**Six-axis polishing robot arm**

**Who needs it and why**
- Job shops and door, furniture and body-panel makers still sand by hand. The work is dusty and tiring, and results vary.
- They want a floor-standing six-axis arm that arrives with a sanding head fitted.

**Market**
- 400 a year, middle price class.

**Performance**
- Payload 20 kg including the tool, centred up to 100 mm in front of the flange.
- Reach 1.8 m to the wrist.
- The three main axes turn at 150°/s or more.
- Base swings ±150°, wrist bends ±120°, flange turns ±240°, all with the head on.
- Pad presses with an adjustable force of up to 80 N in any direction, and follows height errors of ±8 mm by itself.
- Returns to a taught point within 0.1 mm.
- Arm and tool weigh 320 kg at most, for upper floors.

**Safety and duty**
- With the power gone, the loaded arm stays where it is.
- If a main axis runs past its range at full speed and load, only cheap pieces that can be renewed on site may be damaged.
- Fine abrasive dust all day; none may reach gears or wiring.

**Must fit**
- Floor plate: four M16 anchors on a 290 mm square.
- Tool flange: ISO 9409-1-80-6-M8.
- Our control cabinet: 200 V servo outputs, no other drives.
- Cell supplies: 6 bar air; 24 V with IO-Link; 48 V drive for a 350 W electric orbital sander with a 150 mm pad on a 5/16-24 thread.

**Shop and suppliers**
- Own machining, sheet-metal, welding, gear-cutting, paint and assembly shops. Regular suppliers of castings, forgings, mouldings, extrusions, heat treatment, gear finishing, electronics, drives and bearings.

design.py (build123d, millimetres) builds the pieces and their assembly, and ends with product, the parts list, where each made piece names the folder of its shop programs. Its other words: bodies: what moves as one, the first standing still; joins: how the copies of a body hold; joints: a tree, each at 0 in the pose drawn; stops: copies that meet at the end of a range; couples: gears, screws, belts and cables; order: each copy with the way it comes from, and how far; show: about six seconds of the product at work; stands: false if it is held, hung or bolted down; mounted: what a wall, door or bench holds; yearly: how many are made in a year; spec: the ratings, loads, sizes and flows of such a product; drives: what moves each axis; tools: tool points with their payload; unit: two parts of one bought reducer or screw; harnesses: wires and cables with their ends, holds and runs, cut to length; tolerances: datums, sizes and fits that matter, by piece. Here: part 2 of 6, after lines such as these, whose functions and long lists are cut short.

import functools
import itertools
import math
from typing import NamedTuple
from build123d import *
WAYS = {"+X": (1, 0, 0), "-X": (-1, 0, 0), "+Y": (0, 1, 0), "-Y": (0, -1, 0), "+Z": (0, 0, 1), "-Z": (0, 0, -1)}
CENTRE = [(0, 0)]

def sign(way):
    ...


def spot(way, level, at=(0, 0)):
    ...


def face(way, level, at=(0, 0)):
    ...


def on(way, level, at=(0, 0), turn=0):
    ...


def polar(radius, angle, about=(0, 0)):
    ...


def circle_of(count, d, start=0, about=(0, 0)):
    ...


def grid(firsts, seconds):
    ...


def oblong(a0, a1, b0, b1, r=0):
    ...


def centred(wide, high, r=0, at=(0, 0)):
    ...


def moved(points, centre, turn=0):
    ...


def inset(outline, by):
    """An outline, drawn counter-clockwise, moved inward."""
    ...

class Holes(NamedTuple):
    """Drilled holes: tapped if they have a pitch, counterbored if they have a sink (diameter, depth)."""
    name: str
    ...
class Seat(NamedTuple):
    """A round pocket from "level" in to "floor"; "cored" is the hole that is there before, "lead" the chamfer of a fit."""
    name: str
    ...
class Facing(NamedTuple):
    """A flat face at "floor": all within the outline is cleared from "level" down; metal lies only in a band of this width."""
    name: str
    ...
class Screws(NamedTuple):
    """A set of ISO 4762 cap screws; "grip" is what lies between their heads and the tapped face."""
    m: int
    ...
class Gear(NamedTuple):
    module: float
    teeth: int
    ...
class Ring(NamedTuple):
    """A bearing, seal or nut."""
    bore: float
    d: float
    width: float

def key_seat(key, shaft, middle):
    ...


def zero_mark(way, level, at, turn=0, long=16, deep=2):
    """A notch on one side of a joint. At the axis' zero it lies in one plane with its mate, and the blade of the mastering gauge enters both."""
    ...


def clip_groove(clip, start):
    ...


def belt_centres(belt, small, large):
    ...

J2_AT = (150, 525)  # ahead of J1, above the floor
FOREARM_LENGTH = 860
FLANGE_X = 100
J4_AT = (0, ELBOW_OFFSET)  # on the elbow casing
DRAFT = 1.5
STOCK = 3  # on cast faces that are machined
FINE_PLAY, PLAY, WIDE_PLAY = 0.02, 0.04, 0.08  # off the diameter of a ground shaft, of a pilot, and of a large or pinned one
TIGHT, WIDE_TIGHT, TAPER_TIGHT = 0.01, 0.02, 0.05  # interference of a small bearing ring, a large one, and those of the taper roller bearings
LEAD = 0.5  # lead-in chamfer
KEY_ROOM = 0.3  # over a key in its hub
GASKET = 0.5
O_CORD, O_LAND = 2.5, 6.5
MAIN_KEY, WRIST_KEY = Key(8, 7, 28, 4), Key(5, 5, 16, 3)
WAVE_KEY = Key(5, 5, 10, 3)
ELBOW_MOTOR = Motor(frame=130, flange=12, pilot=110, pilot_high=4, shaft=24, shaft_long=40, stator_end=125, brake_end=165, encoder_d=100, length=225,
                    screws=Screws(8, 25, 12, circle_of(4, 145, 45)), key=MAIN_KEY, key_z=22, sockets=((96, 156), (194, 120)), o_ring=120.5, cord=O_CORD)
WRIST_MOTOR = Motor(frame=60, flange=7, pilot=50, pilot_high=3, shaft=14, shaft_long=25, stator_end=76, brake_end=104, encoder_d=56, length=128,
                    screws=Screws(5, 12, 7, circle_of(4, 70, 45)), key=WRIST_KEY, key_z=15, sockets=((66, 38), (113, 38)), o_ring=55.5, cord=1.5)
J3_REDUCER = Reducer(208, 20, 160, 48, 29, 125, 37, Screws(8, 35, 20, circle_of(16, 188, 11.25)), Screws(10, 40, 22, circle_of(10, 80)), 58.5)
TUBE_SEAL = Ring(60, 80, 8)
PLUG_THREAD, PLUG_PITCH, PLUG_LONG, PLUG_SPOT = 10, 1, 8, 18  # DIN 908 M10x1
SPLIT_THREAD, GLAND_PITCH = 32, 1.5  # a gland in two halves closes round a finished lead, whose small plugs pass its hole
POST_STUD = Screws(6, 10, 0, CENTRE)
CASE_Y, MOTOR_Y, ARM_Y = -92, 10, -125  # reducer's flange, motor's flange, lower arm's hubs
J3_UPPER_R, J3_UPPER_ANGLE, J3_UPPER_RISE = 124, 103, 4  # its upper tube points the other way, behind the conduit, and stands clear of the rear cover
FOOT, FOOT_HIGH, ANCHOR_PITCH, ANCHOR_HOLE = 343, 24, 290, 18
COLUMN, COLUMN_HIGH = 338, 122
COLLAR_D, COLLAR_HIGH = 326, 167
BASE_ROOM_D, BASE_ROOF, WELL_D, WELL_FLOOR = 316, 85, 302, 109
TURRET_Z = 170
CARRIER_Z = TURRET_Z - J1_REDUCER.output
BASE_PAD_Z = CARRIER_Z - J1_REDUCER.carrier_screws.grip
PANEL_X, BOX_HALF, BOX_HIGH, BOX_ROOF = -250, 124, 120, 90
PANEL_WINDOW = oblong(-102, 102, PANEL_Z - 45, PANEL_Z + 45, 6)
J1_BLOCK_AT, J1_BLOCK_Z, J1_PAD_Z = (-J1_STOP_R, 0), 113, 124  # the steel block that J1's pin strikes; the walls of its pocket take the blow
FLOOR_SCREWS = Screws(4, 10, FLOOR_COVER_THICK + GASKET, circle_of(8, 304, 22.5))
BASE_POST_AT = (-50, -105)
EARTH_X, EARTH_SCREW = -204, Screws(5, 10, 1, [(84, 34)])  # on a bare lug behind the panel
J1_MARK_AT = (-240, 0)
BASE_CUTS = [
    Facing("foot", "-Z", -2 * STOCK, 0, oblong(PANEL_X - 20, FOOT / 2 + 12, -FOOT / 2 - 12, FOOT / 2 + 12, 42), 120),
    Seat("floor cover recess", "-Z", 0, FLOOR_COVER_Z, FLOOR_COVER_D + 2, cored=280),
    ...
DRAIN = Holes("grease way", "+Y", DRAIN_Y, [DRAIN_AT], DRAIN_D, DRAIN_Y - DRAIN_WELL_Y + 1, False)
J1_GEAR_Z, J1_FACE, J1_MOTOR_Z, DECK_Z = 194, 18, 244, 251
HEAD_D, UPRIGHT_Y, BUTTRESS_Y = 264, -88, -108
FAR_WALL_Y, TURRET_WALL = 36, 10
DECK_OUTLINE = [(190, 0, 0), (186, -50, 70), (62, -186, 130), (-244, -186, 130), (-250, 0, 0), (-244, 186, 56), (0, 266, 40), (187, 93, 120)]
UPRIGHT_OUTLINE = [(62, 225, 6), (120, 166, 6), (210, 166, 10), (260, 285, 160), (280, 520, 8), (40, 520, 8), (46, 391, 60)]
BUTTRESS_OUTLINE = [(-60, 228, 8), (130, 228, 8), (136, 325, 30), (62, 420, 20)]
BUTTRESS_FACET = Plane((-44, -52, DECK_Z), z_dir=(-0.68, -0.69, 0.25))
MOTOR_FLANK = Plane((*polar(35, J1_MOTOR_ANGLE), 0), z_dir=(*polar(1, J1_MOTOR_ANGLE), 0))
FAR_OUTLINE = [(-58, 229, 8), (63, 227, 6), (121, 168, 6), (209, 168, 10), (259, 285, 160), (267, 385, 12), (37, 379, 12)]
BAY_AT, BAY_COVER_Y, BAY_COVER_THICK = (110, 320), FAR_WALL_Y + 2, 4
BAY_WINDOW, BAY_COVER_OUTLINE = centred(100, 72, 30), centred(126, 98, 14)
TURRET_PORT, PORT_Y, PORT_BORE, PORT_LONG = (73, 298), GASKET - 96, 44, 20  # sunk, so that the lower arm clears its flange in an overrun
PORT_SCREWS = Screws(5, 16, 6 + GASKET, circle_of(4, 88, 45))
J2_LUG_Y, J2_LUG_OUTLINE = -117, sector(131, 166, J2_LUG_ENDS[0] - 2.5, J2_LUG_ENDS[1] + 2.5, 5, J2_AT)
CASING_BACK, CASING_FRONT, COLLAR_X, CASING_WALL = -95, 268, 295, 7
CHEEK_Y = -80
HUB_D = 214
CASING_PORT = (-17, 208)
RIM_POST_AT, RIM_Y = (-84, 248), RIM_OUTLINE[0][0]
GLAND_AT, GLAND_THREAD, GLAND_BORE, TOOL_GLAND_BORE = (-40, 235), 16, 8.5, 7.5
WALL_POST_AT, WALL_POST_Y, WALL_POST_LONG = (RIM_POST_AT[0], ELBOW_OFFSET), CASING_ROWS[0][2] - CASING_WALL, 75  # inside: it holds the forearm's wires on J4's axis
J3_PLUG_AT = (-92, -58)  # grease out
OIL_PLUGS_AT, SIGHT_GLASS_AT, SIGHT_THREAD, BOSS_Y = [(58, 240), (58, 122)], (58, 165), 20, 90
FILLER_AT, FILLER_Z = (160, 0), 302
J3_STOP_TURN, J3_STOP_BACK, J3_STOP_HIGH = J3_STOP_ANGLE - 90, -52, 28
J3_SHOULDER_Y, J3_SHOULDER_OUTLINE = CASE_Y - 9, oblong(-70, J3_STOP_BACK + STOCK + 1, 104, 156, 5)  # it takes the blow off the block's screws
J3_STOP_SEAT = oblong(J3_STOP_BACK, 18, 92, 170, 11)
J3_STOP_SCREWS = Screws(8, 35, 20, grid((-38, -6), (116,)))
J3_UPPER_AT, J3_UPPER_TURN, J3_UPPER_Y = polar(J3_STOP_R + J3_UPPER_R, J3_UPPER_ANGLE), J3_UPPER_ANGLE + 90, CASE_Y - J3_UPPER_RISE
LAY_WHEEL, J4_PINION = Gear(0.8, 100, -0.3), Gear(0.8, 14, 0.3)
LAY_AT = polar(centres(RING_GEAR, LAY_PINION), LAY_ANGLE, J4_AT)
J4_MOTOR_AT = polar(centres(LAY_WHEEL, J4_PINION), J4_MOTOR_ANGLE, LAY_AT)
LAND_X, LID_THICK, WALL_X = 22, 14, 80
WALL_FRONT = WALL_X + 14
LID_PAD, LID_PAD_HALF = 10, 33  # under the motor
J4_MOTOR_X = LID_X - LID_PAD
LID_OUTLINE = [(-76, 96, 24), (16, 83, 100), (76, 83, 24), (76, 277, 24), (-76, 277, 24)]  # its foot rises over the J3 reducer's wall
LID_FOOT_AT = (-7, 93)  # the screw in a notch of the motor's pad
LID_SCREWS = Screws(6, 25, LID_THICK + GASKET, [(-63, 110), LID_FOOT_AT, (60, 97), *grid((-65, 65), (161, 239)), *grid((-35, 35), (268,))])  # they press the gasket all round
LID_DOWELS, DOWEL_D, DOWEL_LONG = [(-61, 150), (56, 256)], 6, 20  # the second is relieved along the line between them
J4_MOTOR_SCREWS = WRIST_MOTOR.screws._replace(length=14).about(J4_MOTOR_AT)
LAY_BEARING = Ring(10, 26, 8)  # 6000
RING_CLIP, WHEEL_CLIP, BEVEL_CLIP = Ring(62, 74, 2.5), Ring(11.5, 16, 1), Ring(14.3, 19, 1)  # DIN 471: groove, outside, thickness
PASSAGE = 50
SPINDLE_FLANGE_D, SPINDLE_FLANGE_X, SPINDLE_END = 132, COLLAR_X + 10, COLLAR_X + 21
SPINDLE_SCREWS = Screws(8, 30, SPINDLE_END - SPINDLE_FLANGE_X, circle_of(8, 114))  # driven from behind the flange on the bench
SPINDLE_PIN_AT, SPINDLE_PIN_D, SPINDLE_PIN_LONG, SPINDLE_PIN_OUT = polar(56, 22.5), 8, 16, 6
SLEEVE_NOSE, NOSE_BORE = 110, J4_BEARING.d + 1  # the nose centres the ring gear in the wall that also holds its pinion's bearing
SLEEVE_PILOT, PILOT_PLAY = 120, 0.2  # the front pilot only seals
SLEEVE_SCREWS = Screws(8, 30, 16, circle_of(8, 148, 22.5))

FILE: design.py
# The motor's pinion runs in a bearing on each side of its teeth, one in the lid and one in the wall; the motor's shaft slides into it and gives it only torque
J4_PINION_TEETH_Z = (47, 58)  # from the motor's flange; a hob of up to 50 mm runs out clear of the hub
HUB_BEARING, TIP_BEARING = Ring(30, 42, 7), Ring(6, 17, 6)  # 6806, 606; both are pressed onto the pinion and slide into their seats
PINION_END_PLAY = 0.5
HUB_SHOULDER_Z, TIP_SHOULDER_Z = LID_PAD + LID_THICK - PINION_END_PLAY, WALL_X - J4_MOTOR_X
HUB_BEARING_Z, J4_PINION_END = HUB_SHOULDER_Z - HUB_BEARING.width, TIP_SHOULDER_Z + TIP_BEARING.width
HUB_JOURNAL, TIP_JOURNAL = HUB_BEARING.bore + TIGHT, TIP_BEARING.bore + 0.008  # k5 seats
PINION_SEAL, PINION_SEAL_Z, J4_PINION_HUB_Z = Ring(28, 38, 7), 6.5, (5, 26)
PINION_COLLAR_D, PINION_NECK_D = 32, 9.5  # the necks leave room for the hob
J4_KEYWAY_Z = (J4_PINION_HUB_Z[0], WRIST_MOTOR.key_z + WRIST_KEY.length / 2 + 1)
KEYWAY_RELIEF = (19.4, J4_KEYWAY_Z[1] - 1, J4_KEYWAY_Z[1] + 2)  # a groove in the bore, where the slotting tool runs out
PINION_FLOOR_Z = J4_KEYWAY_Z[1] + 4  # room for its chips
J4_PINION_BLANK = [(WRIST_MOTOR.shaft, J4_PINION_HUB_Z[0], LEAD), (PINION_SEAL.bore, J4_PINION_HUB_Z[0], 1.5), (PINION_SEAL.bore, HUB_BEARING_Z - 2),
                   (HUB_JOURNAL, HUB_BEARING_Z), (HUB_JOURNAL, HUB_SHOULDER_Z), (PINION_COLLAR_D, HUB_SHOULDER_Z), (PINION_COLLAR_D, J4_PINION_HUB_Z[1]),
                   (20, J4_PINION_HUB_Z[1] + 3.5), (J4_PINION.tip_d, J4_PINION_HUB_Z[1] + 7), (J4_PINION.tip_d, J4_PINION_TEETH_Z[1]),
                   (PINION_NECK_D, J4_PINION_TEETH_Z[1]), (PINION_NECK_D, TIP_SHOULDER_Z, LEAD), (TIP_JOURNAL, TIP_SHOULDER_Z), (TIP_JOURNAL, J4_PINION_END, LEAD),
                   (0, J4_PINION_END), (0, PINION_FLOOR_Z), (WRIST_MOTOR.shaft, PINION_FLOOR_Z)]
J4_PINION_NECK = (PINION_NECK_D, J4_PINION_TEETH_Z[0] - 10.5, J4_PINION_TEETH_Z[0])
SET_SCREW, SET_SCREW_LONG = 4, 6  # ISO 4026, on a pulley's key

HUB_SEAT_Z = HUB_BEARING_Z - PINION_END_PLAY - LID_PAD
LID_CUTS = [
    Seat("spindle seal", "+Z", LID_THICK, LID_THICK - TUBE_SEAL.width - 0.5, TUBE_SEAL.d, J4_AT, lead=LEAD),
    Seat("spindle hole", "+Z", LID_THICK - TUBE_SEAL.width, -1, TUBE_SEAL.bore + 4, J4_AT),
    Seat("pinion shaft bearing", "+Z", LID_THICK, LID_THICK - LAY_BEARING.width - 0.5, LAY_BEARING.d, LAY_AT, lead=LEAD),
    Seat("bearing relief", "+Z", LID_THICK - LAY_BEARING.width, LID_THICK - LAY_BEARING.width - 1.5, 21, LAY_AT),
    Seat("motor pinion bearing", "+Z", LID_THICK, HUB_SEAT_Z, HUB_BEARING.d, J4_MOTOR_AT, lead=LEAD),
    Seat("pinion seal", "+Z", HUB_SEAT_Z, PINION_SEAL_Z - LID_PAD, PINION_SEAL.d, J4_MOTOR_AT, lead=LEAD),
    Seat("pinion hole", "+Z", PINION_SEAL_Z - LID_PAD, -LID_PAD - 1, 32, J4_MOTOR_AT),
    LID_SCREWS.clear("lid screws", "+Z", LID_THICK, LID_THICK),
    Holes("dowels", "+Z", LID_THICK, LID_DOWELS, DOWEL_D, DOWEL_LONG / 2, False, reamed=True),  # blind, so that neither pin can walk out
    *[Facing("beside the motor's pad", "-Z", -LID_PAD, 0, moved(oblong(*sides, 11), J4_MOTOR_AT))
      for sides in ((-68, 109, LID_PAD_HALF, 156), (-68, -LID_PAD_HALF, -56, 46), (LID_PAD_HALF, 109, -56, 46))],
    Facing("notch for a lid screw", "-Z", -LID_PAD, 0, moved(oblong(-6, 6, -18, 6, 6), LID_FOOT_AT)),
    Seat("motor pilot", "-Z", -LID_PAD, 3.5 - LID_PAD, WRIST_MOTOR.pilot + PILOT_PLAY, J4_MOTOR_AT, 32, LEAD),  # it only leads in: the pinion's bore centres the motor
    J4_MOTOR_SCREWS.tapped("motor screws", "-Z", -LID_PAD),
]
CASING_CUTS = [
    Seat("elbow face", "-Y", CASE_Y - STOCK, CASE_Y, HUB_D + 2, cored=J3_REDUCER.pilot - 2 * STOCK),
    Seat("J3 reducer seat", "-Y", CASE_Y, CASE_Y + J3_REDUCER.sunk + 3, J3_REDUCER.pilot, cored=J3_REDUCER.pilot - 2 * STOCK, lead=1),
    J3_REDUCER.case_screws.tapped("J3 case screws", "-Y", CASE_Y),
    Facing("stop pad", "-Y", J3_SHOULDER_Y, CASE_Y, moved(J3_STOP_SEAT, (0, 0), J3_STOP_TURN)),
    J3_STOP_SCREWS.about((0, 0), J3_STOP_TURN).tapped("stop screws", "-Y", CASE_Y),
    Facing("upper stop pad", "-Y", J3_SHOULDER_Y - J3_UPPER_RISE, J3_UPPER_Y, moved(J3_STOP_SEAT, J3_UPPER_AT, J3_UPPER_TURN)),
    J3_STOP_SCREWS.about(J3_UPPER_AT, J3_UPPER_TURN).tapped("upper stop screws", "-Y", J3_UPPER_Y, 16),
    Facing("conduit flange face", "-Y", J3_UPPER_Y - STOCK, CASE_Y, oblong(CASING_PORT[0] - 46, CASING_PORT[0] + 46, CASING_PORT[1] - 46, CASING_PORT[1] + 46, 11)),
    Seat("conduit hole", "-Y", CASE_Y, CASE_Y + 14, PORT_BORE, CASING_PORT),
    PORT_SCREWS.about(CASING_PORT).tapped("conduit flange screws", "-Y", CASE_Y, 12),
    POST_STUD.about(RIM_POST_AT).tapped("cable post", "-Y", RIM_Y, 16),
    zero_mark("-Y", CHEEK_Y, (-HUB_D / 2 - 11, 0)),
    Facing("J3 motor face", "+Y", MOTOR_Y + STOCK, MOTOR_Y, oblong(-68, 68, -68, 68, 14), 44),
    Seat("J3 motor pilot", "+Y", MOTOR_Y, MOTOR_Y - 5, ELBOW_MOTOR.pilot, cored=70, lead=LEAD),
    ELBOW_MOTOR.screws.tapped("J3 motor screws", "+Y", MOTOR_Y),
    Holes("J3 grease outlet", "+Y", MOTOR_Y + 2, [J3_PLUG_AT], PLUG_THREAD, 15, True, PLUG_PITCH, (PLUG_SPOT, 2)),
    Holes("oil ports", "+Y", BOSS_Y + 2, OIL_PLUGS_AT, PLUG_THREAD, 13, True, PLUG_PITCH, (PLUG_SPOT, 2)),
    Holes("sight glass", "+Y", BOSS_Y + 2, [SIGHT_GLASS_AT], SIGHT_THREAD, 13, True, 1.5, (30, 2)),
    Holes("cable gland", "+Y", BOSS_Y + 2, [GLAND_AT], SPLIT_THREAD, 14, True, GLAND_PITCH, (44, 2)),
    POST_STUD.about(WALL_POST_AT).tapped("cable post", "+Y", -RIM_Y, -RIM_Y - WALL_POST_Y),
    Holes("oil filler", "+Z", FILLER_Z + 2, [FILLER_AT], PLUG_THREAD, 15, True, PLUG_PITCH, (PLUG_SPOT, 2)),
    Seat("barrel face", "+X", CASING_FRONT + 2 * STOCK, CASING_FRONT, 184, J4_AT, SLEEVE_PILOT - 2 * STOCK),
    Seat("sleeve seat", "+X", CASING_FRONT, CASING_FRONT - 28, SLEEVE_PILOT, J4_AT, SLEEVE_PILOT - 2 * STOCK, 1),
    SLEEVE_SCREWS.about(J4_AT).tapped("collar screws", "+X", CASING_FRONT),
    Facing("cover face", "-X", CASING_BACK - 2 * STOCK, CASING_BACK, oblong(-99, 99, 60, 301, 40), 24),
    Facing("lid land", "-X", LAND_X - STOCK, LAND_X, inset(LID_OUTLINE, -1), 60),
    LID_SCREWS.tapped("lid screws", "-X", LAND_X),
    Holes("lid dowels", "-X", LAND_X, LID_DOWELS, DOWEL_D, DOWEL_LONG / 2, False, reamed=True),
    Seat("sleeve nose", "-X", WALL_X - 2, WALL_FRONT + 1, SLEEVE_NOSE, J4_AT, SLEEVE_NOSE - 2 * STOCK, LEAD),
    Seat("pinion shaft boss", "-X", WALL_X - 2, WALL_X, 40, LAY_AT),
    Seat("pinion shaft bearing", "-X", WALL_X, WALL_X + LAY_BEARING.width, LAY_BEARING.d, LAY_AT, lead=LEAD),
    Seat("bearing relief", "-X", WALL_X + LAY_BEARING.width, WALL_X + LAY_BEARING.width + 1, 21, LAY_AT),
    Seat("motor pinion boss", "-X", WALL_X - 2, WALL_X, 22, J4_MOTOR_AT),
    Seat("motor pinion bearing", "-X", WALL_X, WALL_X + TIP_BEARING.width, TIP_BEARING.d, J4_MOTOR_AT, lead=LEAD),
    Seat("bearing relief", "-X", WALL_X + TIP_BEARING.width, WALL_X + TIP_BEARING.width + 1, 14, J4_MOTOR_AT),
]
REAR_COVER_HIGH, COVER_WALL = 42, 4
REAR_COVER_SCREWS = Screws(5, 45, 35, [*grid((-88.5, 88.5), (135, 225)), *grid((-40, 40), (290,))])
CASING_CUTS.append(REAR_COVER_SCREWS.tapped("cover screws", "-X", CASING_BACK))
REAR_COVER_CUTS = [
    Facing("joint face", "+X", 2 * STOCK, 0, oblong(-104, 104, 54, 306, 44), 30),
    REAR_COVER_SCREWS._replace(grip=REAR_COVER_SCREWS.grip - GASKET).clear("cover screws", "-X", -REAR_COVER_HIGH, REAR_COVER_HIGH),
]

# ---------------------------------------------------------------- Forearm and J5: x from the wrist centre

FOREARM_BACK = COLLAR_X + 2 - FOREARM_LENGTH
SPINDLE_X = SPINDLE_END - FOREARM_LENGTH
NECK_X, NECK_HOLE = SPINDLE_X + 23, 86
FOREARM_ROWS = [
    (-575, -80, 80, -73, 73, 44, 16), (-500, -80, 80, -74, 74, 34, 17), (-450, -82, 82, -75, 74, 28, 14), (-400, -86, 86, -77, 73, 20, 5),
    (-340, -86, 86, -79, 72, 16, DRAFT), (-140, -86, 86, -79, 74, 16, DRAFT), (0, -86, 86, -72, 72, 12, DRAFT), (90, -86, 86, -72, 72, 12, DRAFT)]
FOREARM_WALL, NOSE_R = 7, 72
SIDE_Y, FORK_HALF, FORK_X = 90, 64, -138
COVER_X, COVER_R, COVER_ROOM_R, COVER_TOP_R, COVER_HIGH = -364, 66, 55, 50, 32
COVER_SCREW_R = 60.5
COVER_SCREWS = Screws(4, 12, 5, [*grid((-330, -204, -78), (-COVER_SCREW_R, COVER_SCREW_R)), (COVER_X - COVER_SCREW_R, 0), polar(COVER_SCREW_R, 45), polar(COVER_SCREW_R, -45)])
WINDOW = oblong(-408, -154, -33, 33, 8)
TIE_BAR_X, TIE_BAR_Y, TIE_BAR_Z, TIE_BAR_D = (-345, -315), -16, 48, 8  # a bridge for a cable tie, cast under the roof
BELT_PITCH, BELT_WIDE, BELT_BACK, BELT_LAND, BELT_TOOTH = 5, 16, 0.9, 0.6, 1.2  # AT5
MOTOR_TEETH, J5_TEETH, J6_TEETH, J5_BELT, J6_BELT = 32, 32, 50, 109, 172
PULLEY_Y, PULLEY_WIDE = 96, 20
J5_MOTOR_AT = (-belt_centres(J5_BELT, MOTOR_TEETH, J5_TEETH), 0)
J6_MOTOR_AT = (-belt_centres(J6_BELT, MOTOR_TEETH, J6_TEETH), 0)
PLATE_THICK, PLATE_SLOT = 5, 5
PLATE_OUTLINE = oblong(-36, 36, -49, 49, 6)
PLATE_SCREWS = Screws(5, 16, PLATE_THICK, grid((-20, 20), (-41, 41)))
PLATE_HOLES = [WRIST_MOTOR.screws.tapped("motor screws", "+Z", PLATE_THICK, PLATE_THICK)]
GEARHEAD_LONG = 48
J6_MOTOR_SCREWS = WRIST_MOTOR.screws._replace(length=60, grip=WRIST_MOTOR.flange + GEARHEAD_LONG)
EAR_Y, WAVE_SEAT_Y, WAVE_COVER_Y = 58, 76, 86
WAVE_BODY_D, WAVE_FLANGE_D, WAVE_CUP_D, WAVE_SPIGOT = 86, 107, 62, 20  # size 25 flat unit
WAVE_CASE_SCREWS = Screws(5, 25, 16, circle_of(8, 96, 22.5))
WAVE_OUTPUT_SCREWS = Screws(5, 18, 10, circle_of(10, 40, 18))
PULLEY_BEARING, WAVE_BEARING = Ring(15, 28, 7), Ring(10, 19, 5)  # 6902, 6800
WAVE_COVER = [(PULLEY_BEARING.d, 0, LEAD), (WAVE_FLANGE_D - WIDE_PLAY, 0, LEAD), (WAVE_FLANGE_D - WIDE_PLAY, 6, LEAD), (40, 6), (40, 9.2, LEAD), (24, 9.2), (24, 7.7), (PULLEY_BEARING.d, 7.7)]
WAVE_COVER_HOLES = [WAVE_CASE_SCREWS.clear("case screws", "+Z", 6, 6)]
WAVE_BEARING_Y, WAVE_Y = EAR_Y + 5, 76
WAVE_KEY_Y = (WAVE_Y + WAVE_COVER_Y + 0.5) / 2
PILOT_SEAT, PULLEY_SEAT = WAVE_BEARING.bore + TIGHT, PULLEY_BEARING.bore + TIGHT
J5_SHAFT = [(0, WAVE_BEARING_Y), (PILOT_SEAT, WAVE_BEARING_Y, LEAD), (PILOT_SEAT, WAVE_BEARING_Y + WAVE_BEARING.width), (12.5, WAVE_BEARING_Y + WAVE_BEARING.width),
            (12.5, WAVE_Y - 5), (19, WAVE_Y - 3), (19, WAVE_Y), (PULLEY_SEAT, WAVE_Y), (PULLEY_SEAT, PULLEY_Y + PULLEY_WIDE, LEAD), (0, PULLEY_Y + PULLEY_WIDE)]
PULLEY_KEY_Y = SIDE_Y + WRIST_MOTOR.key_z
BEVEL_PINION_CUTS = [key_seat(WRIST_KEY, PULLEY_BEARING.bore, PULLEY_KEY_Y)]
J5_SHAFT_CUTS = [*BEVEL_PINION_CUTS, key_seat(WAVE_KEY, PULLEY_BEARING.bore, WAVE_KEY_Y)]
J5_BEARING, J5_SEAL = Ring(60, 78, 10), Ring(60, 74, 8)  # 6812
RETAINER = Ring(73, 102, 3)
RETAINER_SCREWS = Screws(4, 12, RETAINER.width, circle_of(4, 90, 45))
MANIFOLD_X, MANIFOLD_Z, MANIFOLD_SIZE = -262, 76, (36, 76, 24)
MANIFOLD_SCREWS = Screws(5, 25, 17, [(0, -30), (0, 30)])
AIR_PORT_Y, SUPPORT_POST_AT = -13, (0, 12)
FORK_LUG_AT, FORK_LUG_HALF = (FORK_X + 17, 0), 4
HOSE_D, PILOT_HOSE_D, FITTING_THREAD, FITTING_LONG = 8, 4, 10, 20  # M10x1 push-in fitting
MANIFOLD_HOLES = [
    Holes("inlet", "-X", -MANIFOLD_SIZE[0] / 2, [(AIR_PORT_Y, 11)], FITTING_THREAD, 18, False, 1),
    Holes("outlet", "+Z", MANIFOLD_SIZE[2], [(5, AIR_PORT_Y)], FITTING_THREAD, 12, False, 1),
    POST_STUD.about(SUPPORT_POST_AT).tapped("cable post", "+Z", MANIFOLD_SIZE[2]),
    MANIFOLD_SCREWS.clear("fixing screws", "+Z", MANIFOLD_SIZE[2], MANIFOLD_SIZE[2]),
]
FOREARM_CUTS = [
    *[cut for way in ("+Y", "-Y") for cut in (
        Facing("cover face", way, sign(way) * (SIDE_Y + 5), sign(way) * SIDE_Y, oblong(COVER_X - 71, 71, -71, 71, 70)),
        COVER_SCREWS.tapped("cover screws", way, sign(way) * SIDE_Y),
        PLATE_SCREWS.about(J5_MOTOR_AT if way == "+Y" else J6_MOTOR_AT).tapped("motor plate screws", way, sign(way) * SIDE_Y, 14))],
    Seat("J5 gear flange", "+Y", SIDE_Y, WAVE_SEAT_Y, WAVE_FLANGE_D, cored=66, lead=LEAD),
    Seat("J5 gear body", "+Y", WAVE_SEAT_Y, FORK_HALF - 1, WAVE_BODY_D + 1, cored=66),
    WAVE_CASE_SCREWS.tapped("J5 gear screws", "+Y", WAVE_SEAT_Y, WAVE_SEAT_Y - FORK_HALF),
    Seat("J5 bearing", "-Y", -SIDE_Y, J5_BEARING.width + 0.2 - SIDE_Y, J5_BEARING.d, cored=66, lead=LEAD),
    Seat("J5 seal", "-Y", J5_BEARING.width + 0.2 - SIDE_Y, 1 - FORK_HALF, J5_SEAL.d, cored=66, lead=0.3),
    RETAINER_SCREWS.tapped("retainer screws", "-Y", -SIDE_Y),
    Seat("rear face", "-X", FOREARM_BACK - 5, FOREARM_BACK, 190, cored=NECK_HOLE),
    Seat("spindle register", "-X", FOREARM_BACK, SPINDLE_X, SPINDLE_FLANGE_D, cored=NECK_HOLE - 2, lead=1),
    SPINDLE_SCREWS.tapped("spindle screws", "-X", SPINDLE_X, NECK_X - SPINDLE_X),
    Holes("spindle dowel", "-X", SPINDLE_X, [SPINDLE_PIN_AT], SPINDLE_PIN_D, SPINDLE_PIN_LONG - SPINDLE_PIN_OUT, False, reamed=True),
    zero_mark("-X", FOREARM_BACK, (0, 76), 90),
    Facing("hose support pad", "+Z", MANIFOLD_Z + STOCK, MANIFOLD_Z, oblong(MANIFOLD_X - 26, MANIFOLD_X + 26, -46, 46, 11)),
    MANIFOLD_SCREWS.about((MANIFOLD_X, 0)).tapped("hose support screws", "+Z", MANIFOLD_Z, 13),
    *[zero_mark("+Z", NOSE_R, (0, side * (FORK_HALF + 8)), 90, 24, 4) for side in (1, -1)],
    Holes("cable gland", "+Z", FORK_LUG_HALF + 2, [FORK_LUG_AT], GLAND_THREAD, 2 * FORK_LUG_HALF + 2, True, 1.5, (24, 2)),
]
SIDE_COVER_CUTS = [
    Facing("joint face", "-Z", -2 * STOCK, 0, oblong(COVER_X - 74, 74, -74, 74, 73), 24),
    COVER_SCREWS._replace(grip=COVER_SCREWS.grip - GASKET).clear("cover screws", "+Z", 28, 28),
]

# ---------------------------------------------------------------- Wrist and J6: x along the flange's axis

BARREL_D, BARREL_BACK, BARREL_FRONT, EAR_D, SLOT_HALF = 124, -8, 69, 84, 26
J6_BEARING, J6_SEAL = Ring(70, 100, 13), Ring(80, 95, 8)
CAP_SPIGOT, CLAMP_GAP = 3, 0.2  # the cap and the flange each bear on their ring, and stand this far off what they are screwed to
J6_CAP_X = BARREL_FRONT - CAP_SPIGOT
J6_BEARING_X = J6_CAP_X - J6_BEARING.width
SHIM = Ring(J6_BEARING.bore, 80, 0.3)  # picked from 0.2 to 0.6 in steps of 0.01 to set the bevel gears' backlash
SHIM_X = J6_BEARING_X - SHIM.width
BEVEL_RING, BEVEL_PINION, BEVEL_FACE = Gear(2, 40, backlash=0.01), Gear(2, 16, backlash=0.01), 10
TRUNNION_SPIGOT, TRUNNION_START, TRUNNION_END = 40, 47, 92
TRUNNION_SCREWS = Screws(4, 35, 28, circle_of(6, 49, 30))
TRUNNION_BORE, TRUNNION_D = PULLEY_BEARING.d - WIDE_TIGHT, J5_BEARING.bore + WIDE_TIGHT
TRUNNION = [(TRUNNION_BORE, TRUNNION_START, LEAD), (TRUNNION_SPIGOT - PLAY, TRUNNION_START, LEAD), (TRUNNION_SPIGOT - PLAY, EAR_Y), (TRUNNION_D, EAR_Y, LEAD),
            (TRUNNION_D, TRUNNION_END, LEAD), (TRUNNION_BORE, TRUNNION_END, LEAD), (TRUNNION_BORE, TRUNNION_END - PULLEY_BEARING.width),
            (25, TRUNNION_END - PULLEY_BEARING.width), (25, TRUNNION_START + PULLEY_BEARING.width), (TRUNNION_BORE, TRUNNION_START + PULLEY_BEARING.width)]
TRUNNION_HOLES = [TRUNNION_SCREWS.clear("trunnion screws", "+Z", TRUNNION_END, TRUNNION_END - EAR_Y)]
LINER_D, LINER_BORE, LINER_X, LINER_TIGHT = 54.5, 46, (-2, 34), 0.1
LINER = [(LINER_BORE, LINER_X[0], LEAD), (LINER_D + LINER_TIGHT, LINER_X[0], LEAD), (LINER_D + LINER_TIGHT, LINER_X[1], LEAD), (LINER_BORE, LINER_X[1], LEAD)]
LINER_SEAL, LINER_SEAL_X = Ring(50.1, 55, 2), 26  # a rotary seal in the ring gear's ground bore keeps the grease from the cable passage
LINER_SEAL_FREE = Ring(LINER_SEAL.bore - 0.5, LINER_SEAL.d + 0.2, LINER_SEAL.width)
LINER_GROOVE = (LINER_SEAL.bore, LINER_SEAL_X - 0.1, LINER_SEAL_X + LINER_SEAL.width + 0.1)
GUIDE_D, GUIDE_BORE, GUIDE_X, GUIDE_END, GUIDE_FLATS = LINER_BORE + 0.08, 41, (BARREL_BACK - 5, 92), 5, 24
GUIDE = [(GUIDE_BORE + 7, GUIDE_X[0]), (51.5, GUIDE_X[0], 1), (51.5, BARREL_BACK), (GUIDE_D, BARREL_BACK), (GUIDE_D, 12), (LINER_BORE - 0.5, 14), (LINER_BORE - 0.5, GUIDE_X[1], 1),
         (GUIDE_FLATS, GUIDE_X[1], 1), (GUIDE_FLATS, GUIDE_X[1] - GUIDE_END), (GUIDE_BORE, GUIDE_X[1] - GUIDE_END), (GUIDE_BORE, BARREL_BACK),
         (GUIDE_BORE + 1, GUIDE_X[0] + 2.5), (GUIDE_BORE + 3.5, GUIDE_X[0] + 0.7)]  # a bell mouth for the tool's lines; its hexagon holds the rotary union's shaft still
BEVEL_GROOVE = clip_groove(BEVEL_CLIP, TRUNNION_END)
FLANGE_D, FLANGE_BACK, FLANGE_JOINT = 100, 78, 58  # ISO 9409-1-80-6-M8
BEVEL_SCREWS = Screws(4, 35, 27, circle_of(6, 61, 30))
BEVEL_RING_HOLES = [BEVEL_SCREWS.about((0, 0), 180 / BEVEL_RING.teeth).tapped("flange screws", "+Z", FLANGE_JOINT)]
TOOL_SCREWS = Screws(8, 50, 39, circle_of(6, 80))
TOOL_PIN_AT, TOOL_PIN_D = (0, 40), 8
FLANGE = [(PASSAGE, FLANGE_JOINT + CLAMP_GAP, LEAD), (J6_BEARING.bore, FLANGE_JOINT + CLAMP_GAP, LEAD), (J6_BEARING.bore, J6_CAP_X), (J6_SEAL.bore, J6_CAP_X, 1), (J6_SEAL.bore, FLANGE_BACK),
          (FLANGE_D, FLANGE_BACK, LEAD), (FLANGE_D, FLANGE_X, 1), (PASSAGE, FLANGE_X, 0.3)]
FLANGE_HOLES = [
    BEVEL_SCREWS.clear("ring gear screws", "+Z", FLANGE_X, FLANGE_X - FLANGE_JOINT),
    TOOL_SCREWS.tapped("tool screws", "+Z", FLANGE_X),
    Holes("tool pin", "+Z", FLANGE_X, [TOOL_PIN_AT], TOOL_PIN_D, 8, False, reamed=True),
    zero_mark("+Z", FLANGE_X, (0, -FLANGE_D / 2), 90, 10),
]
J6_CAP_SCREWS = Screws(4, 12, 4, circle_of(8, 110, 22.5))
J6_CAP_HIGH = 11
J6_CAP = [(90, 0), (J6_BEARING.d - PLAY, 0, 0.3), (J6_BEARING.d - PLAY, CAP_SPIGOT + CLAMP_GAP), (121, CAP_SPIGOT + CLAMP_GAP, LEAD), (121, J6_CAP_HIGH, 0.5),
          (J6_SEAL.d, J6_CAP_HIGH, LEAD), (J6_SEAL.d, 2.5), (90, 2.5)]
J6_CAP_HOLES = [J6_CAP_SCREWS._replace(grip=J6_CAP_SCREWS.grip - CLAMP_GAP).clear("cap screws", "+Z", J6_CAP_HIGH, J6_CAP_HIGH - CAP_SPIGOT - CLAMP_GAP),
                zero_mark("+Z", J6_CAP_HIGH, (0, -59), 90)]
WRIST_PLUG_AT = (32, 0)

WRIST_CUTS = [  # the trunnion, the J6 cap, the J5 input cover and the screws through the flange are bedded in anaerobic sealant
    Seat("front face", "+X", BARREL_FRONT + STOCK, BARREL_FRONT, BARREL_D + 4, cored=76),
    Seat("J6 bearing", "+X", BARREL_FRONT, J6_BEARING_X, J6_BEARING.d, cored=76, lead=LEAD),
    Seat("ring gear room", "+X", J6_BEARING_X, 9, 86),
    Seat("bearing relief", "+X", J6_BEARING_X, J6_BEARING_X - 1, 90, cored=84),
    Seat("liner seat", "+X", 9, LINER_X[0], LINER_D, lead=LEAD),
    Seat("passage", "+X", LINER_X[0], BARREL_BACK - 1, PASSAGE),
    J6_CAP_SCREWS.tapped("cap screws", "+X", BARREL_FRONT),
    Seat("J5 gear face", "+Y", EAR_Y + 5, EAR_Y, EAR_D + 8),
    Seat("J5 gear register", "+Y", EAR_Y, EAR_Y - 4, WAVE_SPIGOT, lead=LEAD),
    WAVE_OUTPUT_SCREWS.tapped("J5 output screws", "+Y", EAR_Y),
    Seat("trunnion face", "-Y", -EAR_Y - 5, -EAR_Y, EAR_D + 8),
    Seat("trunnion bore", "-Y", -EAR_Y, -29.5, TRUNNION_SPIGOT, lead=LEAD),
    TRUNNION_SCREWS.tapped("trunnion screws", "-Y", -EAR_Y),
    zero_mark("+Z", BARREL_D / 2, (0, 0), 90, 40),
    Holes("grease port", "+Z", BARREL_D / 2, [WRIST_PLUG_AT], PLUG_THREAD, 20, True, PLUG_PITCH, (PLUG_SPOT, 5)),
]

# ---------------------------------------------------------------- Sanding tool, in the wrist's frame

ADAPTER_LONG, ADAPTER_BORE = 50, 42
ADAPTER_RIM, ADAPTER_SPIGOT = Ring(FLANGE_D, 140, 12), Ring(ADAPTER_BORE, 62, 4)
ADAPTER_TOP = ADAPTER_LONG + ADAPTER_SPIGOT.width
ADAPTER = [(ADAPTER_BORE, -5, 2), (PASSAGE - WIDE_PLAY, -5, LEAD), (PASSAGE - WIDE_PLAY, 0), (FLANGE_D, 0, 1), (FLANGE_D, ADAPTER_LONG - ADAPTER_RIM.width, 3),
           (ADAPTER_RIM.d, ADAPTER_LONG - ADAPTER_RIM.width, 1), (ADAPTER_RIM.d, ADAPTER_LONG, 1), (ADAPTER_SPIGOT.d - WIDE_PLAY, ADAPTER_LONG),
           (ADAPTER_SPIGOT.d - WIDE_PLAY, ADAPTER_TOP, LEAD), (ADAPTER_BORE, ADAPTER_TOP, LEAD)]
BACK_X, BACK_THICK = FLANGE_X + ADAPTER_LONG, 14
HEAD_SCREWS, HEAD_PIN_AT = Screws(8, 25, BACK_THICK, grid((-58, 58), (-18, 18))), (0, 58)  # beside the slide: the head comes off as one
UNION_X, UNION_D, UNION_SIDE_X = (108, 182), 38, 174  # the housing's ends, its diameter, and where its lines leave
UNION_TAIL = GUIDE_X[1] - GUIDE_END - 3
UNION_SCREWS = Screws(4, 12, 4, circle_of(3, 52, 90))
ADAPTER_CUTS = [
    TOOL_SCREWS.clear("tool screws", "+Z", ADAPTER_LONG, ADAPTER_LONG),
    HEAD_SCREWS.tapped("head screws", "+Z", ADAPTER_LONG, ADAPTER_RIM.width),
    Holes("head pin", "+Z", ADAPTER_LONG, [HEAD_PIN_AT], TOOL_PIN_D, ADAPTER_RIM.width, reamed=True),
    UNION_SCREWS.tapped("union screws", "+Z", ADAPTER_TOP),
    Holes("tool pin", "-Z", 0, [TOOL_PIN_AT], TOOL_PIN_D, 8.5, False, reamed=True),
]
BACK_OUTLINE = [(-50, -146, 8), (50, -146, 8), (70, -30, 40), (70, 30, 40), (50, 144, 8), (-50, 144, 8), (-70, 30, 40), (-70, -30, 40)]
SPACER_THICK, SPACER_Z = 30, -108
SPACER_OUTLINE = oblong(-48, 48, SPACER_Z - 34, SPACER_Z + 34, 8)
SLIDE_SCREWS = Screws(6, 55, BACK_THICK + SPACER_THICK, grid((-30, 30), (SPACER_Z - 24, SPACER_Z + 24)))
SLIDE_X, SLIDE_SIZE, SLIDE_TRAVEL = 236, (84, 80, 158), 20
SLIDE_TOP, TABLE_Z = -2, (18, 30)
BELLOWS_OUTLINE, BELLOWS_FOLDS, BELLOWS_DEEP, BELLOWS_WALL = centred(80, 86, 12, (SLIDE_X, 0)), 3, 5, 1.5
BELLOWS_NECK = inset(BELLOWS_OUTLINE, BELLOWS_DEEP + BELLOWS_WALL)
REGULATOR_SCREWS = Screws(4, 35, 28, grid((0,), (SPACER_Z - 15, SPACER_Z + 15)))
GUARD_THICK = 8
GUARD_OUTLINE = oblong(112, 190, -50, 50, 8)
GUARD_SCREWS = Screws(5, 16, GUARD_THICK, grid((BACK_X + BACK_THICK / 2,), (-16, 16)))
BACK_CUTS = [
    HEAD_SCREWS.clear("head screws", "+Z", BACK_THICK),
    SLIDE_SCREWS.clear("slide screws", "+Z", BACK_THICK, BACK_THICK),
    Seat("register", "-Z", 0, BACK_THICK + 0.5, ADAPTER_SPIGOT.d, lead=LEAD),
    Holes("head pin", "-Z", 0, [HEAD_PIN_AT], TOOL_PIN_D, 8.5, False, reamed=True),
    REGULATOR_SCREWS.tapped("regulator screws", "+Z", BACK_THICK, BACK_THICK),
    GUARD_SCREWS._replace(at=[(y, BACK_THICK / 2) for _, y in GUARD_SCREWS.at]).tapped("guard screws", "-Y", BACK_OUTLINE[0][1]),
]
SPACER_CUTS = [SLIDE_SCREWS.clear("slide screws", "+Z", SPACER_THICK, SPACER_THICK)]
BRACKET_X, BRACKET_THICK = SLIDE_X + SLIDE_SIZE[0] / 2, 40
BRACKET_OUTLINE, BRACKET_RELIEF = oblong(-48, 48, -132, 106, 8), 12
BRACKET_SCREWS = Screws(6, 20, 10, grid((-18, 18), (-85, -25)))
RECEIVER_D, RECEIVER_Z, RECEIVER_PORTS_Z = 66, (-136, 102), (-124, 82)
RECEIVER_SCREWS = Screws(6, 16, 6, grid((-40, 40), (-120, 90)))
BRACKET_CUTS = [
    Facing("lightening pocket", "+Z", BRACKET_THICK, BRACKET_SCREWS.grip, oblong(-41, 41, -99, -8, 11)),
    BRACKET_SCREWS.clear("bracket screws", "+Z", BRACKET_SCREWS.grip),
    Facing("room for the sander", "-Z", 0, BRACKET_RELIEF, oblong(-62, 62, 0, 120, 11)),
    RECEIVER_SCREWS.tapped("receiver screws", "+Z", BRACKET_THICK),
]
MOUNT_D, MOUNT_HIGH = 100, 16
MOUNT = [(20, 0, LEAD), (MOUNT_D, 0, 1), (MOUNT_D, MOUNT_HIGH, 1), (40, MOUNT_HIGH, LEAD), (40, MOUNT_HIGH - 4), (20, MOUNT_HIGH - 4)]
MOUNT_SCREWS = Screws(6, 20, 9, circle_of(4, 60, 45))
SANDER_SCREWS = Screws(5, 16, 6, circle_of(4, 87, 45))
MOUNT_HOLES = [MOUNT_SCREWS.clear("table screws", "+Z", MOUNT_HIGH, MOUNT_HIGH), SANDER_SCREWS.tapped("sander screws", "+Z", MOUNT_HIGH, MOUNT_HIGH)]
SANDER_Z = TABLE_Z[1] + MOUNT_HIGH
SANDER_D, SANDER_HIGH, SANDER_INLET = 74, 112, (-14, 62, 40)
PAD_D, PAD_HIGH, PAD_THREAD, PAD_PITCH = 150, 30, 7.94, 25.4 / 24  # 5/16-24 UNF
PAD_Z = SANDER_Z + SANDER_HIGH + 6
DISC_THICK = 1
PISTON, PISTON_Z = Ring(10, 20, 14), -90  # 125 N at 4 bar, which with the head's weight is what the wrist bears
RECEIVER_X = BRACKET_X + BRACKET_THICK + RECEIVER_D / 2 + 1
SLIDE_THREADS = [SLIDE_SCREWS.tapped("back screws", "-X", SLIDE_X - SLIDE_SIZE[0] / 2), BRACKET_SCREWS.tapped("front screws", "+X", BRACKET_X)]
TABLE_THREADS = MOUNT_SCREWS.about((SLIDE_X, 0)).tapped("mount screws", "+Z", TABLE_Z[1], TABLE_Z[1] - TABLE_Z[0])
SPINDLE_NOSE = Holes("pad thread", "+Z", PAD_Z - SANDER_Z, CENTRE, PAD_THREAD, 15, False, PAD_PITCH)
CYLINDER_PORT = Holes("cap end and rod end", "+Y", SLIDE_SIZE[1] / 2, grid((SLIDE_X + 12, SLIDE_X - 24), (-140,)), FITTING_THREAD, 9, False, 1)
SLIDE_THREADS.append(CYLINDER_PORT)
SENSOR_AT = (SLIDE_X - 14, SLIDE_SIZE[1] / 2 + 1, -50)  # where the stroke sensor's lead leaves
REGULATOR_PORT = Holes("inlet and two outlets", "+Y", 21, grid((BACK_X - 14,), (SPACER_Z + 15, SPACER_Z, SPACER_Z - 15)), FITTING_THREAD, 9, False, 1)
REGULATOR_SOCKETS = [(BACK_X - 10, -48, SPACER_Z + rise) for rise in (11, -3)]  # command, stroke sensor
RECEIVER_LINES = Holes("inlet and outlet", "+Y", RECEIVER_D / 2 + 1, grid((RECEIVER_X + 9, RECEIVER_X - 9), RECEIVER_PORTS_Z[:1]), FITTING_THREAD, 14, True, 1)
RECEIVER_PORTS = Holes("valves", "+X", RECEIVER_X + RECEIVER_D / 2 + 1, [(0, z) for z in RECEIVER_PORTS_Z], FITTING_THREAD, 12, True, 1)


# ---------------------------------------------------------------- Features

CUT = Mode.SUBTRACT


def chamfered(profile):
    """Corners (diameter, z) of a turned profile; a third figure is a chamfer at that corner."""
    points = []
    for before, here, after in zip(profile[-1:] + profile[:-1], profile, profile[1:] + profile[:1]):
        for other in (before, after) if len(here) > 2 else (here,):
            share = here[2] / math.hypot((other[0] - here[0]) / 2, other[1] - here[1]) if len(here) > 2 else 0
            points.append((here[0] + (other[0] - here[0]) * share, here[1] + (other[1] - here[1]) * share))
    return points


def corners(outline):
    """For each corner (a, b, radius) of an outline: where its arc starts, its middle and its end."""
    for before, here, after in zip(outline[-1:] + outline[:-1], outline, outline[1:] + outline[:1]):
        tip = Vector(here[:2])
        back, on_ = (Vector(before[:2]) - tip).normalized(), (Vector(after[:2]) - tip).normalized()
        half = math.radians(back.get_angle(on_)) / 2
        run = here[2] / math.tan(half)
        yield [(p.X, p.Y) for p in (tip + back * run, tip + (back + on_).normalized() * (here[2] / math.sin(half) - here[2]), tip + on_ * run)]


def rim(way, level, outline):
    arcs = [[spot(way, level, p) for p in corner] for corner in corners(outline)]
    edges = []
    for arc, following in zip(arcs, arcs[1:] + arcs[:1]):
        if (arc[0] - arc[2]).length > 1e-6:
            edges.append(Edge.make_three_point_arc(*arc))
        if (following[0] - arc[2]).length > 1e-6:
            edges.append(Edge.make_line(arc[2], following[0]))
    return Wire(edges)


def prism(way, start, end, outline, mode=Mode.ADD):
    extrude(Face(rim(way, start, outline)), abs(end - start), dir=spot(way, end - start).normalized(), mode=mode)


def rod(way, start, end, d, at=CENTRE, mode=Mode.ADD):
    with Locations(*[face(way, (start + end) / 2, p) for p in at]):
        Cylinder(d / 2, abs(end - start), mode=mode)


def hexagon(start, end, flats, mode=Mode.ADD):
    prism("+Z", start, end, [(*p, 0) for p in circle_of(6, flats / math.cos(math.pi / 6))], mode)


def revolved(profile, way="+Z", at=(0, 0)):
    section = Wire.make_polygon([spot(way, z, (at[0] + d / 2, at[1])) for d, z in chamfered(profile)])
    return Solid.revolve(Face(section), 360, Axis(spot(way, 0, at), WAYS[way]))


def turned(profile, way="+Z", at=(0, 0), mode=Mode.ADD):
    """A chamfered profile of (diameter, level), revolved."""
    add(revolved(profile, way, at), mode=mode)


def barrel(profile, way="+Z", at=(0, 0), mode=Mode.ADD):
    """A profile of (diameter, level, corner radius), revolved."""
    across, along = face(way, 0).x_dir, spot(way, 1)
    section = Plane(spot(way, 0, at), across, across.cross(along)) * rim("+Z", 0, [(d / 2, z, r) for d, z, r in profile])
    revolve(Face(section), Axis(spot(way, 0, at), WAYS[way]), mode=mode)


def lean(length, angle=DRAFT):
    return abs(length) * math.tan(math.radians(angle))


def boss(way, start, end, d, at=CENTRE, mode=Mode.ADD):
    """Drafted round bosses, d across at their end."""
    add([revolved([(0, start), (d + 2 * lean(end - start, 2 * DRAFT), start), (d, end), (0, end)], way, p) for p in at], mode=mode)


def hub(d, low, parting, high, edge, at=(0, 0)):
    """A round hub along y, drafted both ways from the parting, with rounded edges."""
    barrel([(0, low, 0), (d - 2 * lean(low - parting), low, edge), (d, parting, 0), (d - 2 * lean(high - parting), high, edge), (0, high, 0)], "+Y", at)


def drafted(way, parting, ends, outline, edge=0, mode=Mode.ADD):
    """An outline drawn from the parting to each end, with draft and a rounded edge there."""
    for end in ends:
        plane = face(("+" if end > parting else "-") + way[1], parting)
        flat = [(*tuple(plane.to_local_coords(spot(way, parting, corner)))[:2], corner[2]) for corner in outline]
        clockwise = sum(a[0] * b[1] - a[1] * b[0] for a, b in zip(flat, flat[1:] + flat[:1])) < 0
        with BuildPart(mode=Mode.PRIVATE) as half:
            extrude(Face(rim("+Z", 0, flat[::-1] if clockwise else flat)), abs(end - parting), taper=DRAFT)
            if edge:
                fillet(half.faces().sort_by(Axis.Z)[-1].edges(), edge)
        add(plane * half.part, mode=mode)


def gable(way, level, pull, parting=0, angle=DRAFT):
    """Trims all beyond two faces that fall away from a ridge at "level" on the parting: the draft of an end face."""
    for side in (1, -1):
        normal = Vector(WAYS[way]) + spot(pull, side * lean(1, angle))
        split(bisect_by=Plane(spot(way, level) + spot(pull, parting), z_dir=normal), keep=Keep.BOTTOM)


def even(rows, count=24):
    """Rows at even steps, on curves that pass through the given ones and never overshoot them."""
    rates = [[(v - u) / (b[0] - a[0]) for u, v in zip(a, b)] for a, b in zip(rows, rows[1:])]
    slopes = [rates[0], *([2 * p * q / (p + q) if p * q > 0 else 0 for p, q in zip(a, b)] for a, b in zip(rates, rates[1:])), rates[-1]]
    for i in range(count):
        x = rows[0][0] + (rows[-1][0] - rows[0][0]) * i / (count - 1)
        k = max(j for j in range(len(rows) - 1) if rows[j][0] <= x)
        h = rows[k + 1][0] - rows[k][0]
        t = (x - rows[k][0]) / h
        yield [(1 + 2 * t) * (1 - t) ** 2 * a + t * (1 - t) ** 2 * h * p + t * t * (3 - 2 * t) * b + t * t * (t - 1) * h * q
               for a, b, p, q in zip(rows[k], rows[k + 1], slopes[k], slopes[k + 1])]


def limb(rows, pull, parting=0, wall=0):
    """A smooth body along x through rounded sections that lean away from the parting; with a wall, the room inside it."""
    sections = []
    for x, y0, y1, z0, z1, r, angle in even(rows):
        y0, y1, z0, z1, r = y0 + wall, y1 - wall, z0 + wall, z1 - wall, r - wall
        a0, a1, b0, b1 = (y0, y1, z0, z1) if pull == "+Y" else (z0, z1, y0, y1)
        low, high = lean(a0 - parting, angle), lean(a1 - parting, angle)
        outline = [(parting, b0, 0), (a1, b0 + high, r), (a1, b1 - high, r), (parting, b1, 0), (a0, b1 - low, r), (a0, b0 + low, r)]
        sections.append(Face(rim("+X", x, outline if pull == "+Y" else [(b, a, r) for a, b, r in outline])))
    loft(sections)


def hole_profile(holes):
    wide, sunk = holes.sink or (holes.d, 0)
    mouth = [(0, 0), (wide, 0), (wide, -sunk), (holes.d, -sunk)] if sunk else [(0, 0), (holes.d, 0)]
    if holes.through:
        return mouth + [(holes.d, -holes.depth), (0, -holes.depth)]
    step = [(holes.drill, -holes.depth), (holes.drill, -holes.drilled)] if holes.drilled > holes.depth else []
    return mouth + [(holes.d, -holes.depth), *step, (0, -holes.drilled - lean(holes.drill / 2, 20))]


def machine(cuts):
    """Cuts faces, seats and holes into the piece that is being built, one side after the other."""
    for way in dict.fromkeys(cut.way for cut in cuts):
        rooms = []
        for cut in (cut for cut in cuts if cut.way == way):
            if isinstance(cut, Facing):
                rooms.append(Solid.extrude(Face(rim(way, cut.floor, cut.outline)), spot(way, cut.level + sign(way) - cut.floor)))
            elif isinstance(cut, Seat):
                mouth = [(cut.d, cut.level - sign(way) * cut.lead)] if cut.lead else []
                rooms.append(revolved([(0, cut.floor), (cut.d, cut.floor), *mouth, (cut.d + 2 * cut.lead, cut.level), (0, cut.level)], way, cut.at))
            else:
                rooms += [on(way, cut.level, p) * revolved(hole_profile(cut)) for p in cut.at]
        add(rooms, mode=CUT)


def sleeve(ring, start=0, mode=Mode.ADD):
    turned([(ring.bore, start), (ring.d, start), (ring.d, start + ring.width), (ring.bore, start + ring.width)], mode=mode)


def groove(d, start, end):
    sleeve(Ring(d, d + 8, end - start), start, CUT)


def o_groove(d, level, inward, cord=O_CORD):
    sleeve(Ring(d - 1.36 * cord, d + 1.36 * cord, inward * 0.8 * cord), level, CUT)


def keyway(key, shaft, start, end):
    prism("+Z", start, end, oblong(0, key.top(shaft) + KEY_ROOM, -key.width / 2, key.width / 2), CUT)


def half_tooth(gear, radius):
    """Half the angle, in radians, that an involute tooth of 20 degrees takes at this radius."""
    pressure = math.radians(20)
    there = math.acos(min(gear.pitch_d / 2 * math.cos(pressure) / radius, 1))
    thick = gear.module * (math.pi / 2 + 2 * gear.shift * math.tan(pressure)) - gear.backlash
    return thick / gear.pitch_d + math.tan(pressure) - pressure - math.tan(there) + there


def flank_radii(gear, count=5):
    """The root's radius, and radii along the involute to just past the tip."""
    root = gear.tip_d / 2 - 2.25 * gear.module
    start, end = max(root, gear.pitch_d / 2 * math.cos(math.radians(20))), gear.tip_d / 2 + 0.05 * gear.module
    return root, [start + (end - start) * (k / (count - 1)) ** 1.5 for k in range(count)]


def cut_teeth(gear, start, end):
    """Tooth gaps of a spur gear, with a tooth on +x."""
    root, radii = flank_radii(gear)
    side = lambda r, hand: Vector(*polar(r, 180 / gear.teeth + hand * (180 / gear.teeth - math.degrees(half_tooth(gear, r)))), start)
    edges = [Edge.make_spline([side(r, hand) for r in radii]) for hand in (1, -1)]
    edges += [Edge.make_line(side(root, 1), side(root, -1)), Edge.make_three_point_arc(side(radii[-1], 1), side(radii[-1], 0), side(radii[-1], -1))]
    edges += [Edge.make_line(side(root, hand), side(radii[0], hand)) for hand in (1, -1) if radii[0] > root]
    gap = Solid.extrude(Face(Wire.combine(edges)[0]), (0, 0, end - start))
    with PolarLocations(0, gear.teeth):
        add(gap, mode=CUT)


def cone_point(gear, mate, rise, share=1):
    """(diameter, z) on a bevel gear whose apex is the origin: "rise" above the pitch cone at the heel, at this share of the cone's length."""
    cone = math.atan2(gear.teeth, mate.teeth)
    return (gear.pitch_d + 2 * rise * math.cos(cone)) * share, (mate.pitch_d / 2 - rise * math.sin(cone)) * share


def bevel_gap(gear, mate):
    """The heel's section of the tooth gap on +x, from the spur gear of the back cone."""
    slant = math.cos(math.atan2(gear.teeth, mate.teeth))
    spur = gear._replace(teeth=gear.teeth / slant)
    root, radii = flank_radii(spur, 7)
    flank = []
    for r in sorted({root, *radii}):
        d, z = cone_point(gear, mate, r - spur.pitch_d / 2)
        flank.append(Vector(*polar(d / 2, 180 / gear.teeth - math.degrees(half_tooth(spur, r)) / slant), z))
    d, z = cone_point(gear, mate, 1.5 * gear.module)
    return [*flank, Vector(d / 2, 0, z), *[Vector(p.X, -p.Y, p.Z) for p in flank[::-1]]]


def cut_bevel_teeth(gear, mate):
    ray = Vector(gear.teeth, 0, mate.teeth).normalized()
    length = math.hypot(gear.pitch_d, mate.pitch_d) / 2
    ends = [Wire.make_polygon([p * (far / p.dot(ray)) for p in bevel_gap(gear, mate)]) for far in (length - BEVEL_FACE - 1, length + 1)]
    with PolarLocations(0, gear.teeth):
        add(Solid.make_loft(ends, True), mode=CUT)


def bevel_rim(gear, mate):
    """The blank round a bevel gear's teeth: toe under the root, toe at the tip, heel at the tip, heel under the root."""
    toe, under = 1 - BEVEL_FACE / (math.hypot(gear.pitch_d, mate.pitch_d) / 2), -1.6 * gear.module
    return [cone_point(gear, mate, rise, share) for rise, share in ((under, toe), (gear.module, toe), (gear.module, 1), (under, 1))]


def bevel_ring_blank():
    teeth = bevel_rim(BEVEL_RING, BEVEL_PINION)
    return [(LINER_SEAL.d, teeth[0][1], 1), *teeth, (teeth[-1][0], SHIM_X), (J6_BEARING.bore, SHIM_X),
            (J6_BEARING.bore, FLANGE_JOINT, LEAD), (PASSAGE, FLANGE_JOINT, LEAD), (PASSAGE, LINER_X[1] + 1), (LINER_SEAL.d, LINER_X[1] + 1)]


def bevel_pinion_blank():
    teeth = bevel_rim(BEVEL_PINION, BEVEL_RING)
    return [(0, teeth[0][1]), (teeth[2][0] * teeth[0][1] / teeth[2][1], teeth[0][1]), *teeth[2:], (19, teeth[-1][1]), (19, TRUNNION_START), (PULLEY_BEARING.bore, TRUNNION_START),
            (PULLEY_BEARING.bore, PULLEY_Y + PULLEY_WIDE, LEAD), (0, PULLEY_Y + PULLEY_WIDE)]


def stadium(r):
    return oblong(COVER_X - r, r, -r, r, r)


# ---------------------------------------------------------------- Castings: the skin with its stock, the cores, the machined piece


@functools.cache
def base_skin():
    with BuildPart() as skin:
        drafted("+Z", -STOCK, [FOOT_HIGH], oblong(-FOOT / 2, FOOT / 2, -FOOT / 2, FOOT / 2, 22), 4)
        drafted("+Z", -STOCK, [COLUMN_HIGH], oblong(-COLUMN / 2, COLUMN / 2, -COLUMN / 2, COLUMN / 2, 156), 3)
        barrel([(0, 60, 0), (COLLAR_D, 60, 0), (COLLAR_D - 2 * lean(COLLAR_HIGH - 60), COLLAR_HIGH, 3), (0, COLLAR_HIGH, 0)])
        drafted("+Z", -STOCK, [BOX_HIGH], oblong(PANEL_X - 5, -60, -BOX_HALF, BOX_HALF, 12), 6)
        drafted("+Z", BOX_HIGH - 4, [J1_PAD_Z], centred(64, 190, 20, J1_BLOCK_AT))
        drafted("+Z", BOX_HIGH - 4, [COLLAR_HIGH], centred(16, 36, 6, J1_MARK_AT))
        barrel([(0, WELL_FLOOR, 0), (WELL_D - 2 * lean(60, 2), WELL_FLOOR, 6), (WELL_D, WELL_FLOOR + 60, 0), (0, WELL_FLOOR + 60, 0)], mode=CUT)
        boss("+Z", WELL_FLOOR, CARRIER_Z + 4 + STOCK, 182)
    return skin.part


@functools.cache
def base_cores():
    with BuildPart() as core:
        barrel([(0, -40, 0), (BASE_ROOM_D - 4, -40, 0), (BASE_ROOM_D, -STOCK, 0), (BASE_ROOM_D - 2 * lean(BASE_ROOF), BASE_ROOF, 16), (200, BASE_ROOF, 40),
                (170, BASE_PAD_Z - STOCK, 20), (0, BASE_PAD_Z - STOCK, 0)])
        prism("+X", PANEL_X + 18, -90, oblong(-BOX_HALF + 12, BOX_HALF - 12, 12, BASE_PAD_Z - STOCK, 12))
        prism("+X", PANEL_X + 18, -170, oblong(-BOX_HALF + 13, BOX_HALF - 13, 40, BOX_ROOF, 12))
        prism("+X", PANEL_X + 18, -208, oblong(-BOX_HALF + 14, BOX_HALF - 14, 40, BOX_HIGH - 10, 8))
        prism("+X", PANEL_X - 10, PANEL_X + 20, PANEL_WINDOW)
        boss("+Z", BASE_ROOF, BASE_PAD_Z - STOCK, 20, [BASE_POST_AT], CUT)
        rod("+Z", -STOCK, FOOT_HIGH - 2, 20, FLOOR_SCREWS.at, CUT)
        y, z = EARTH_SCREW.at[0]
        prism("+X", EARTH_X - STOCK, EARTH_X + 20, oblong(y - 10, BOX_HALF, z - 10, z + 10, 8), CUT)
        boss("+Z", BASE_PAD_Z - 10, CARRIER_Z + 34, 48)
    return core.part


def make_base():
    with BuildPart() as base:
        add(base_skin())
        add(base_cores(), mode=CUT)
        machine(BASE_CUTS)
        machine([DRAIN])
    return base.part


@functools.cache
def turret_skin():
    with BuildPart() as skin:
        for outline in (DECK_OUTLINE[:5], DECK_OUTLINE[4:] + DECK_OUTLINE[:1]):
            with BuildPart() as half:
                prism("+Z", TURRET_Z - 20, DECK_Z + 10, outline)
                gable("+Z", DECK_Z, "+Y", angle=1.1)
                gable("-Z", TURRET_Z - 5.5, "+Y", angle=1.1)
                fillet([e for e in half.edges() if e.bounding_box().min.Z > DECK_Z - 8 and abs(e.center().Y) > 1], 8)
        drafted("+Y", 0, [UPRIGHT_Y, MOTOR_Y - 2], UPRIGHT_OUTLINE, 3)
        for far, outline, edge, trim in ((BUTTRESS_Y, BUTTRESS_OUTLINE, 4, BUTTRESS_FACET), (FAR_WALL_Y, FAR_OUTLINE, 4, MOTOR_FLANK)):
            with BuildPart():
                drafted("+Y", 0, [far], outline, edge)
                split(bisect_by=trim, keep=Keep.BOTTOM)
        drafted("+Y", FAR_WALL_Y - 1, [BAY_COVER_Y + STOCK], moved(BAY_COVER_OUTLINE, BAY_AT))
        hub(HEAD_D, CASE_Y - STOCK, 0, MOTOR_Y + STOCK, 8, J2_AT)
        drafted("+Y", 0, [J2_LUG_Y], J2_LUG_OUTLINE)
    return skin.part
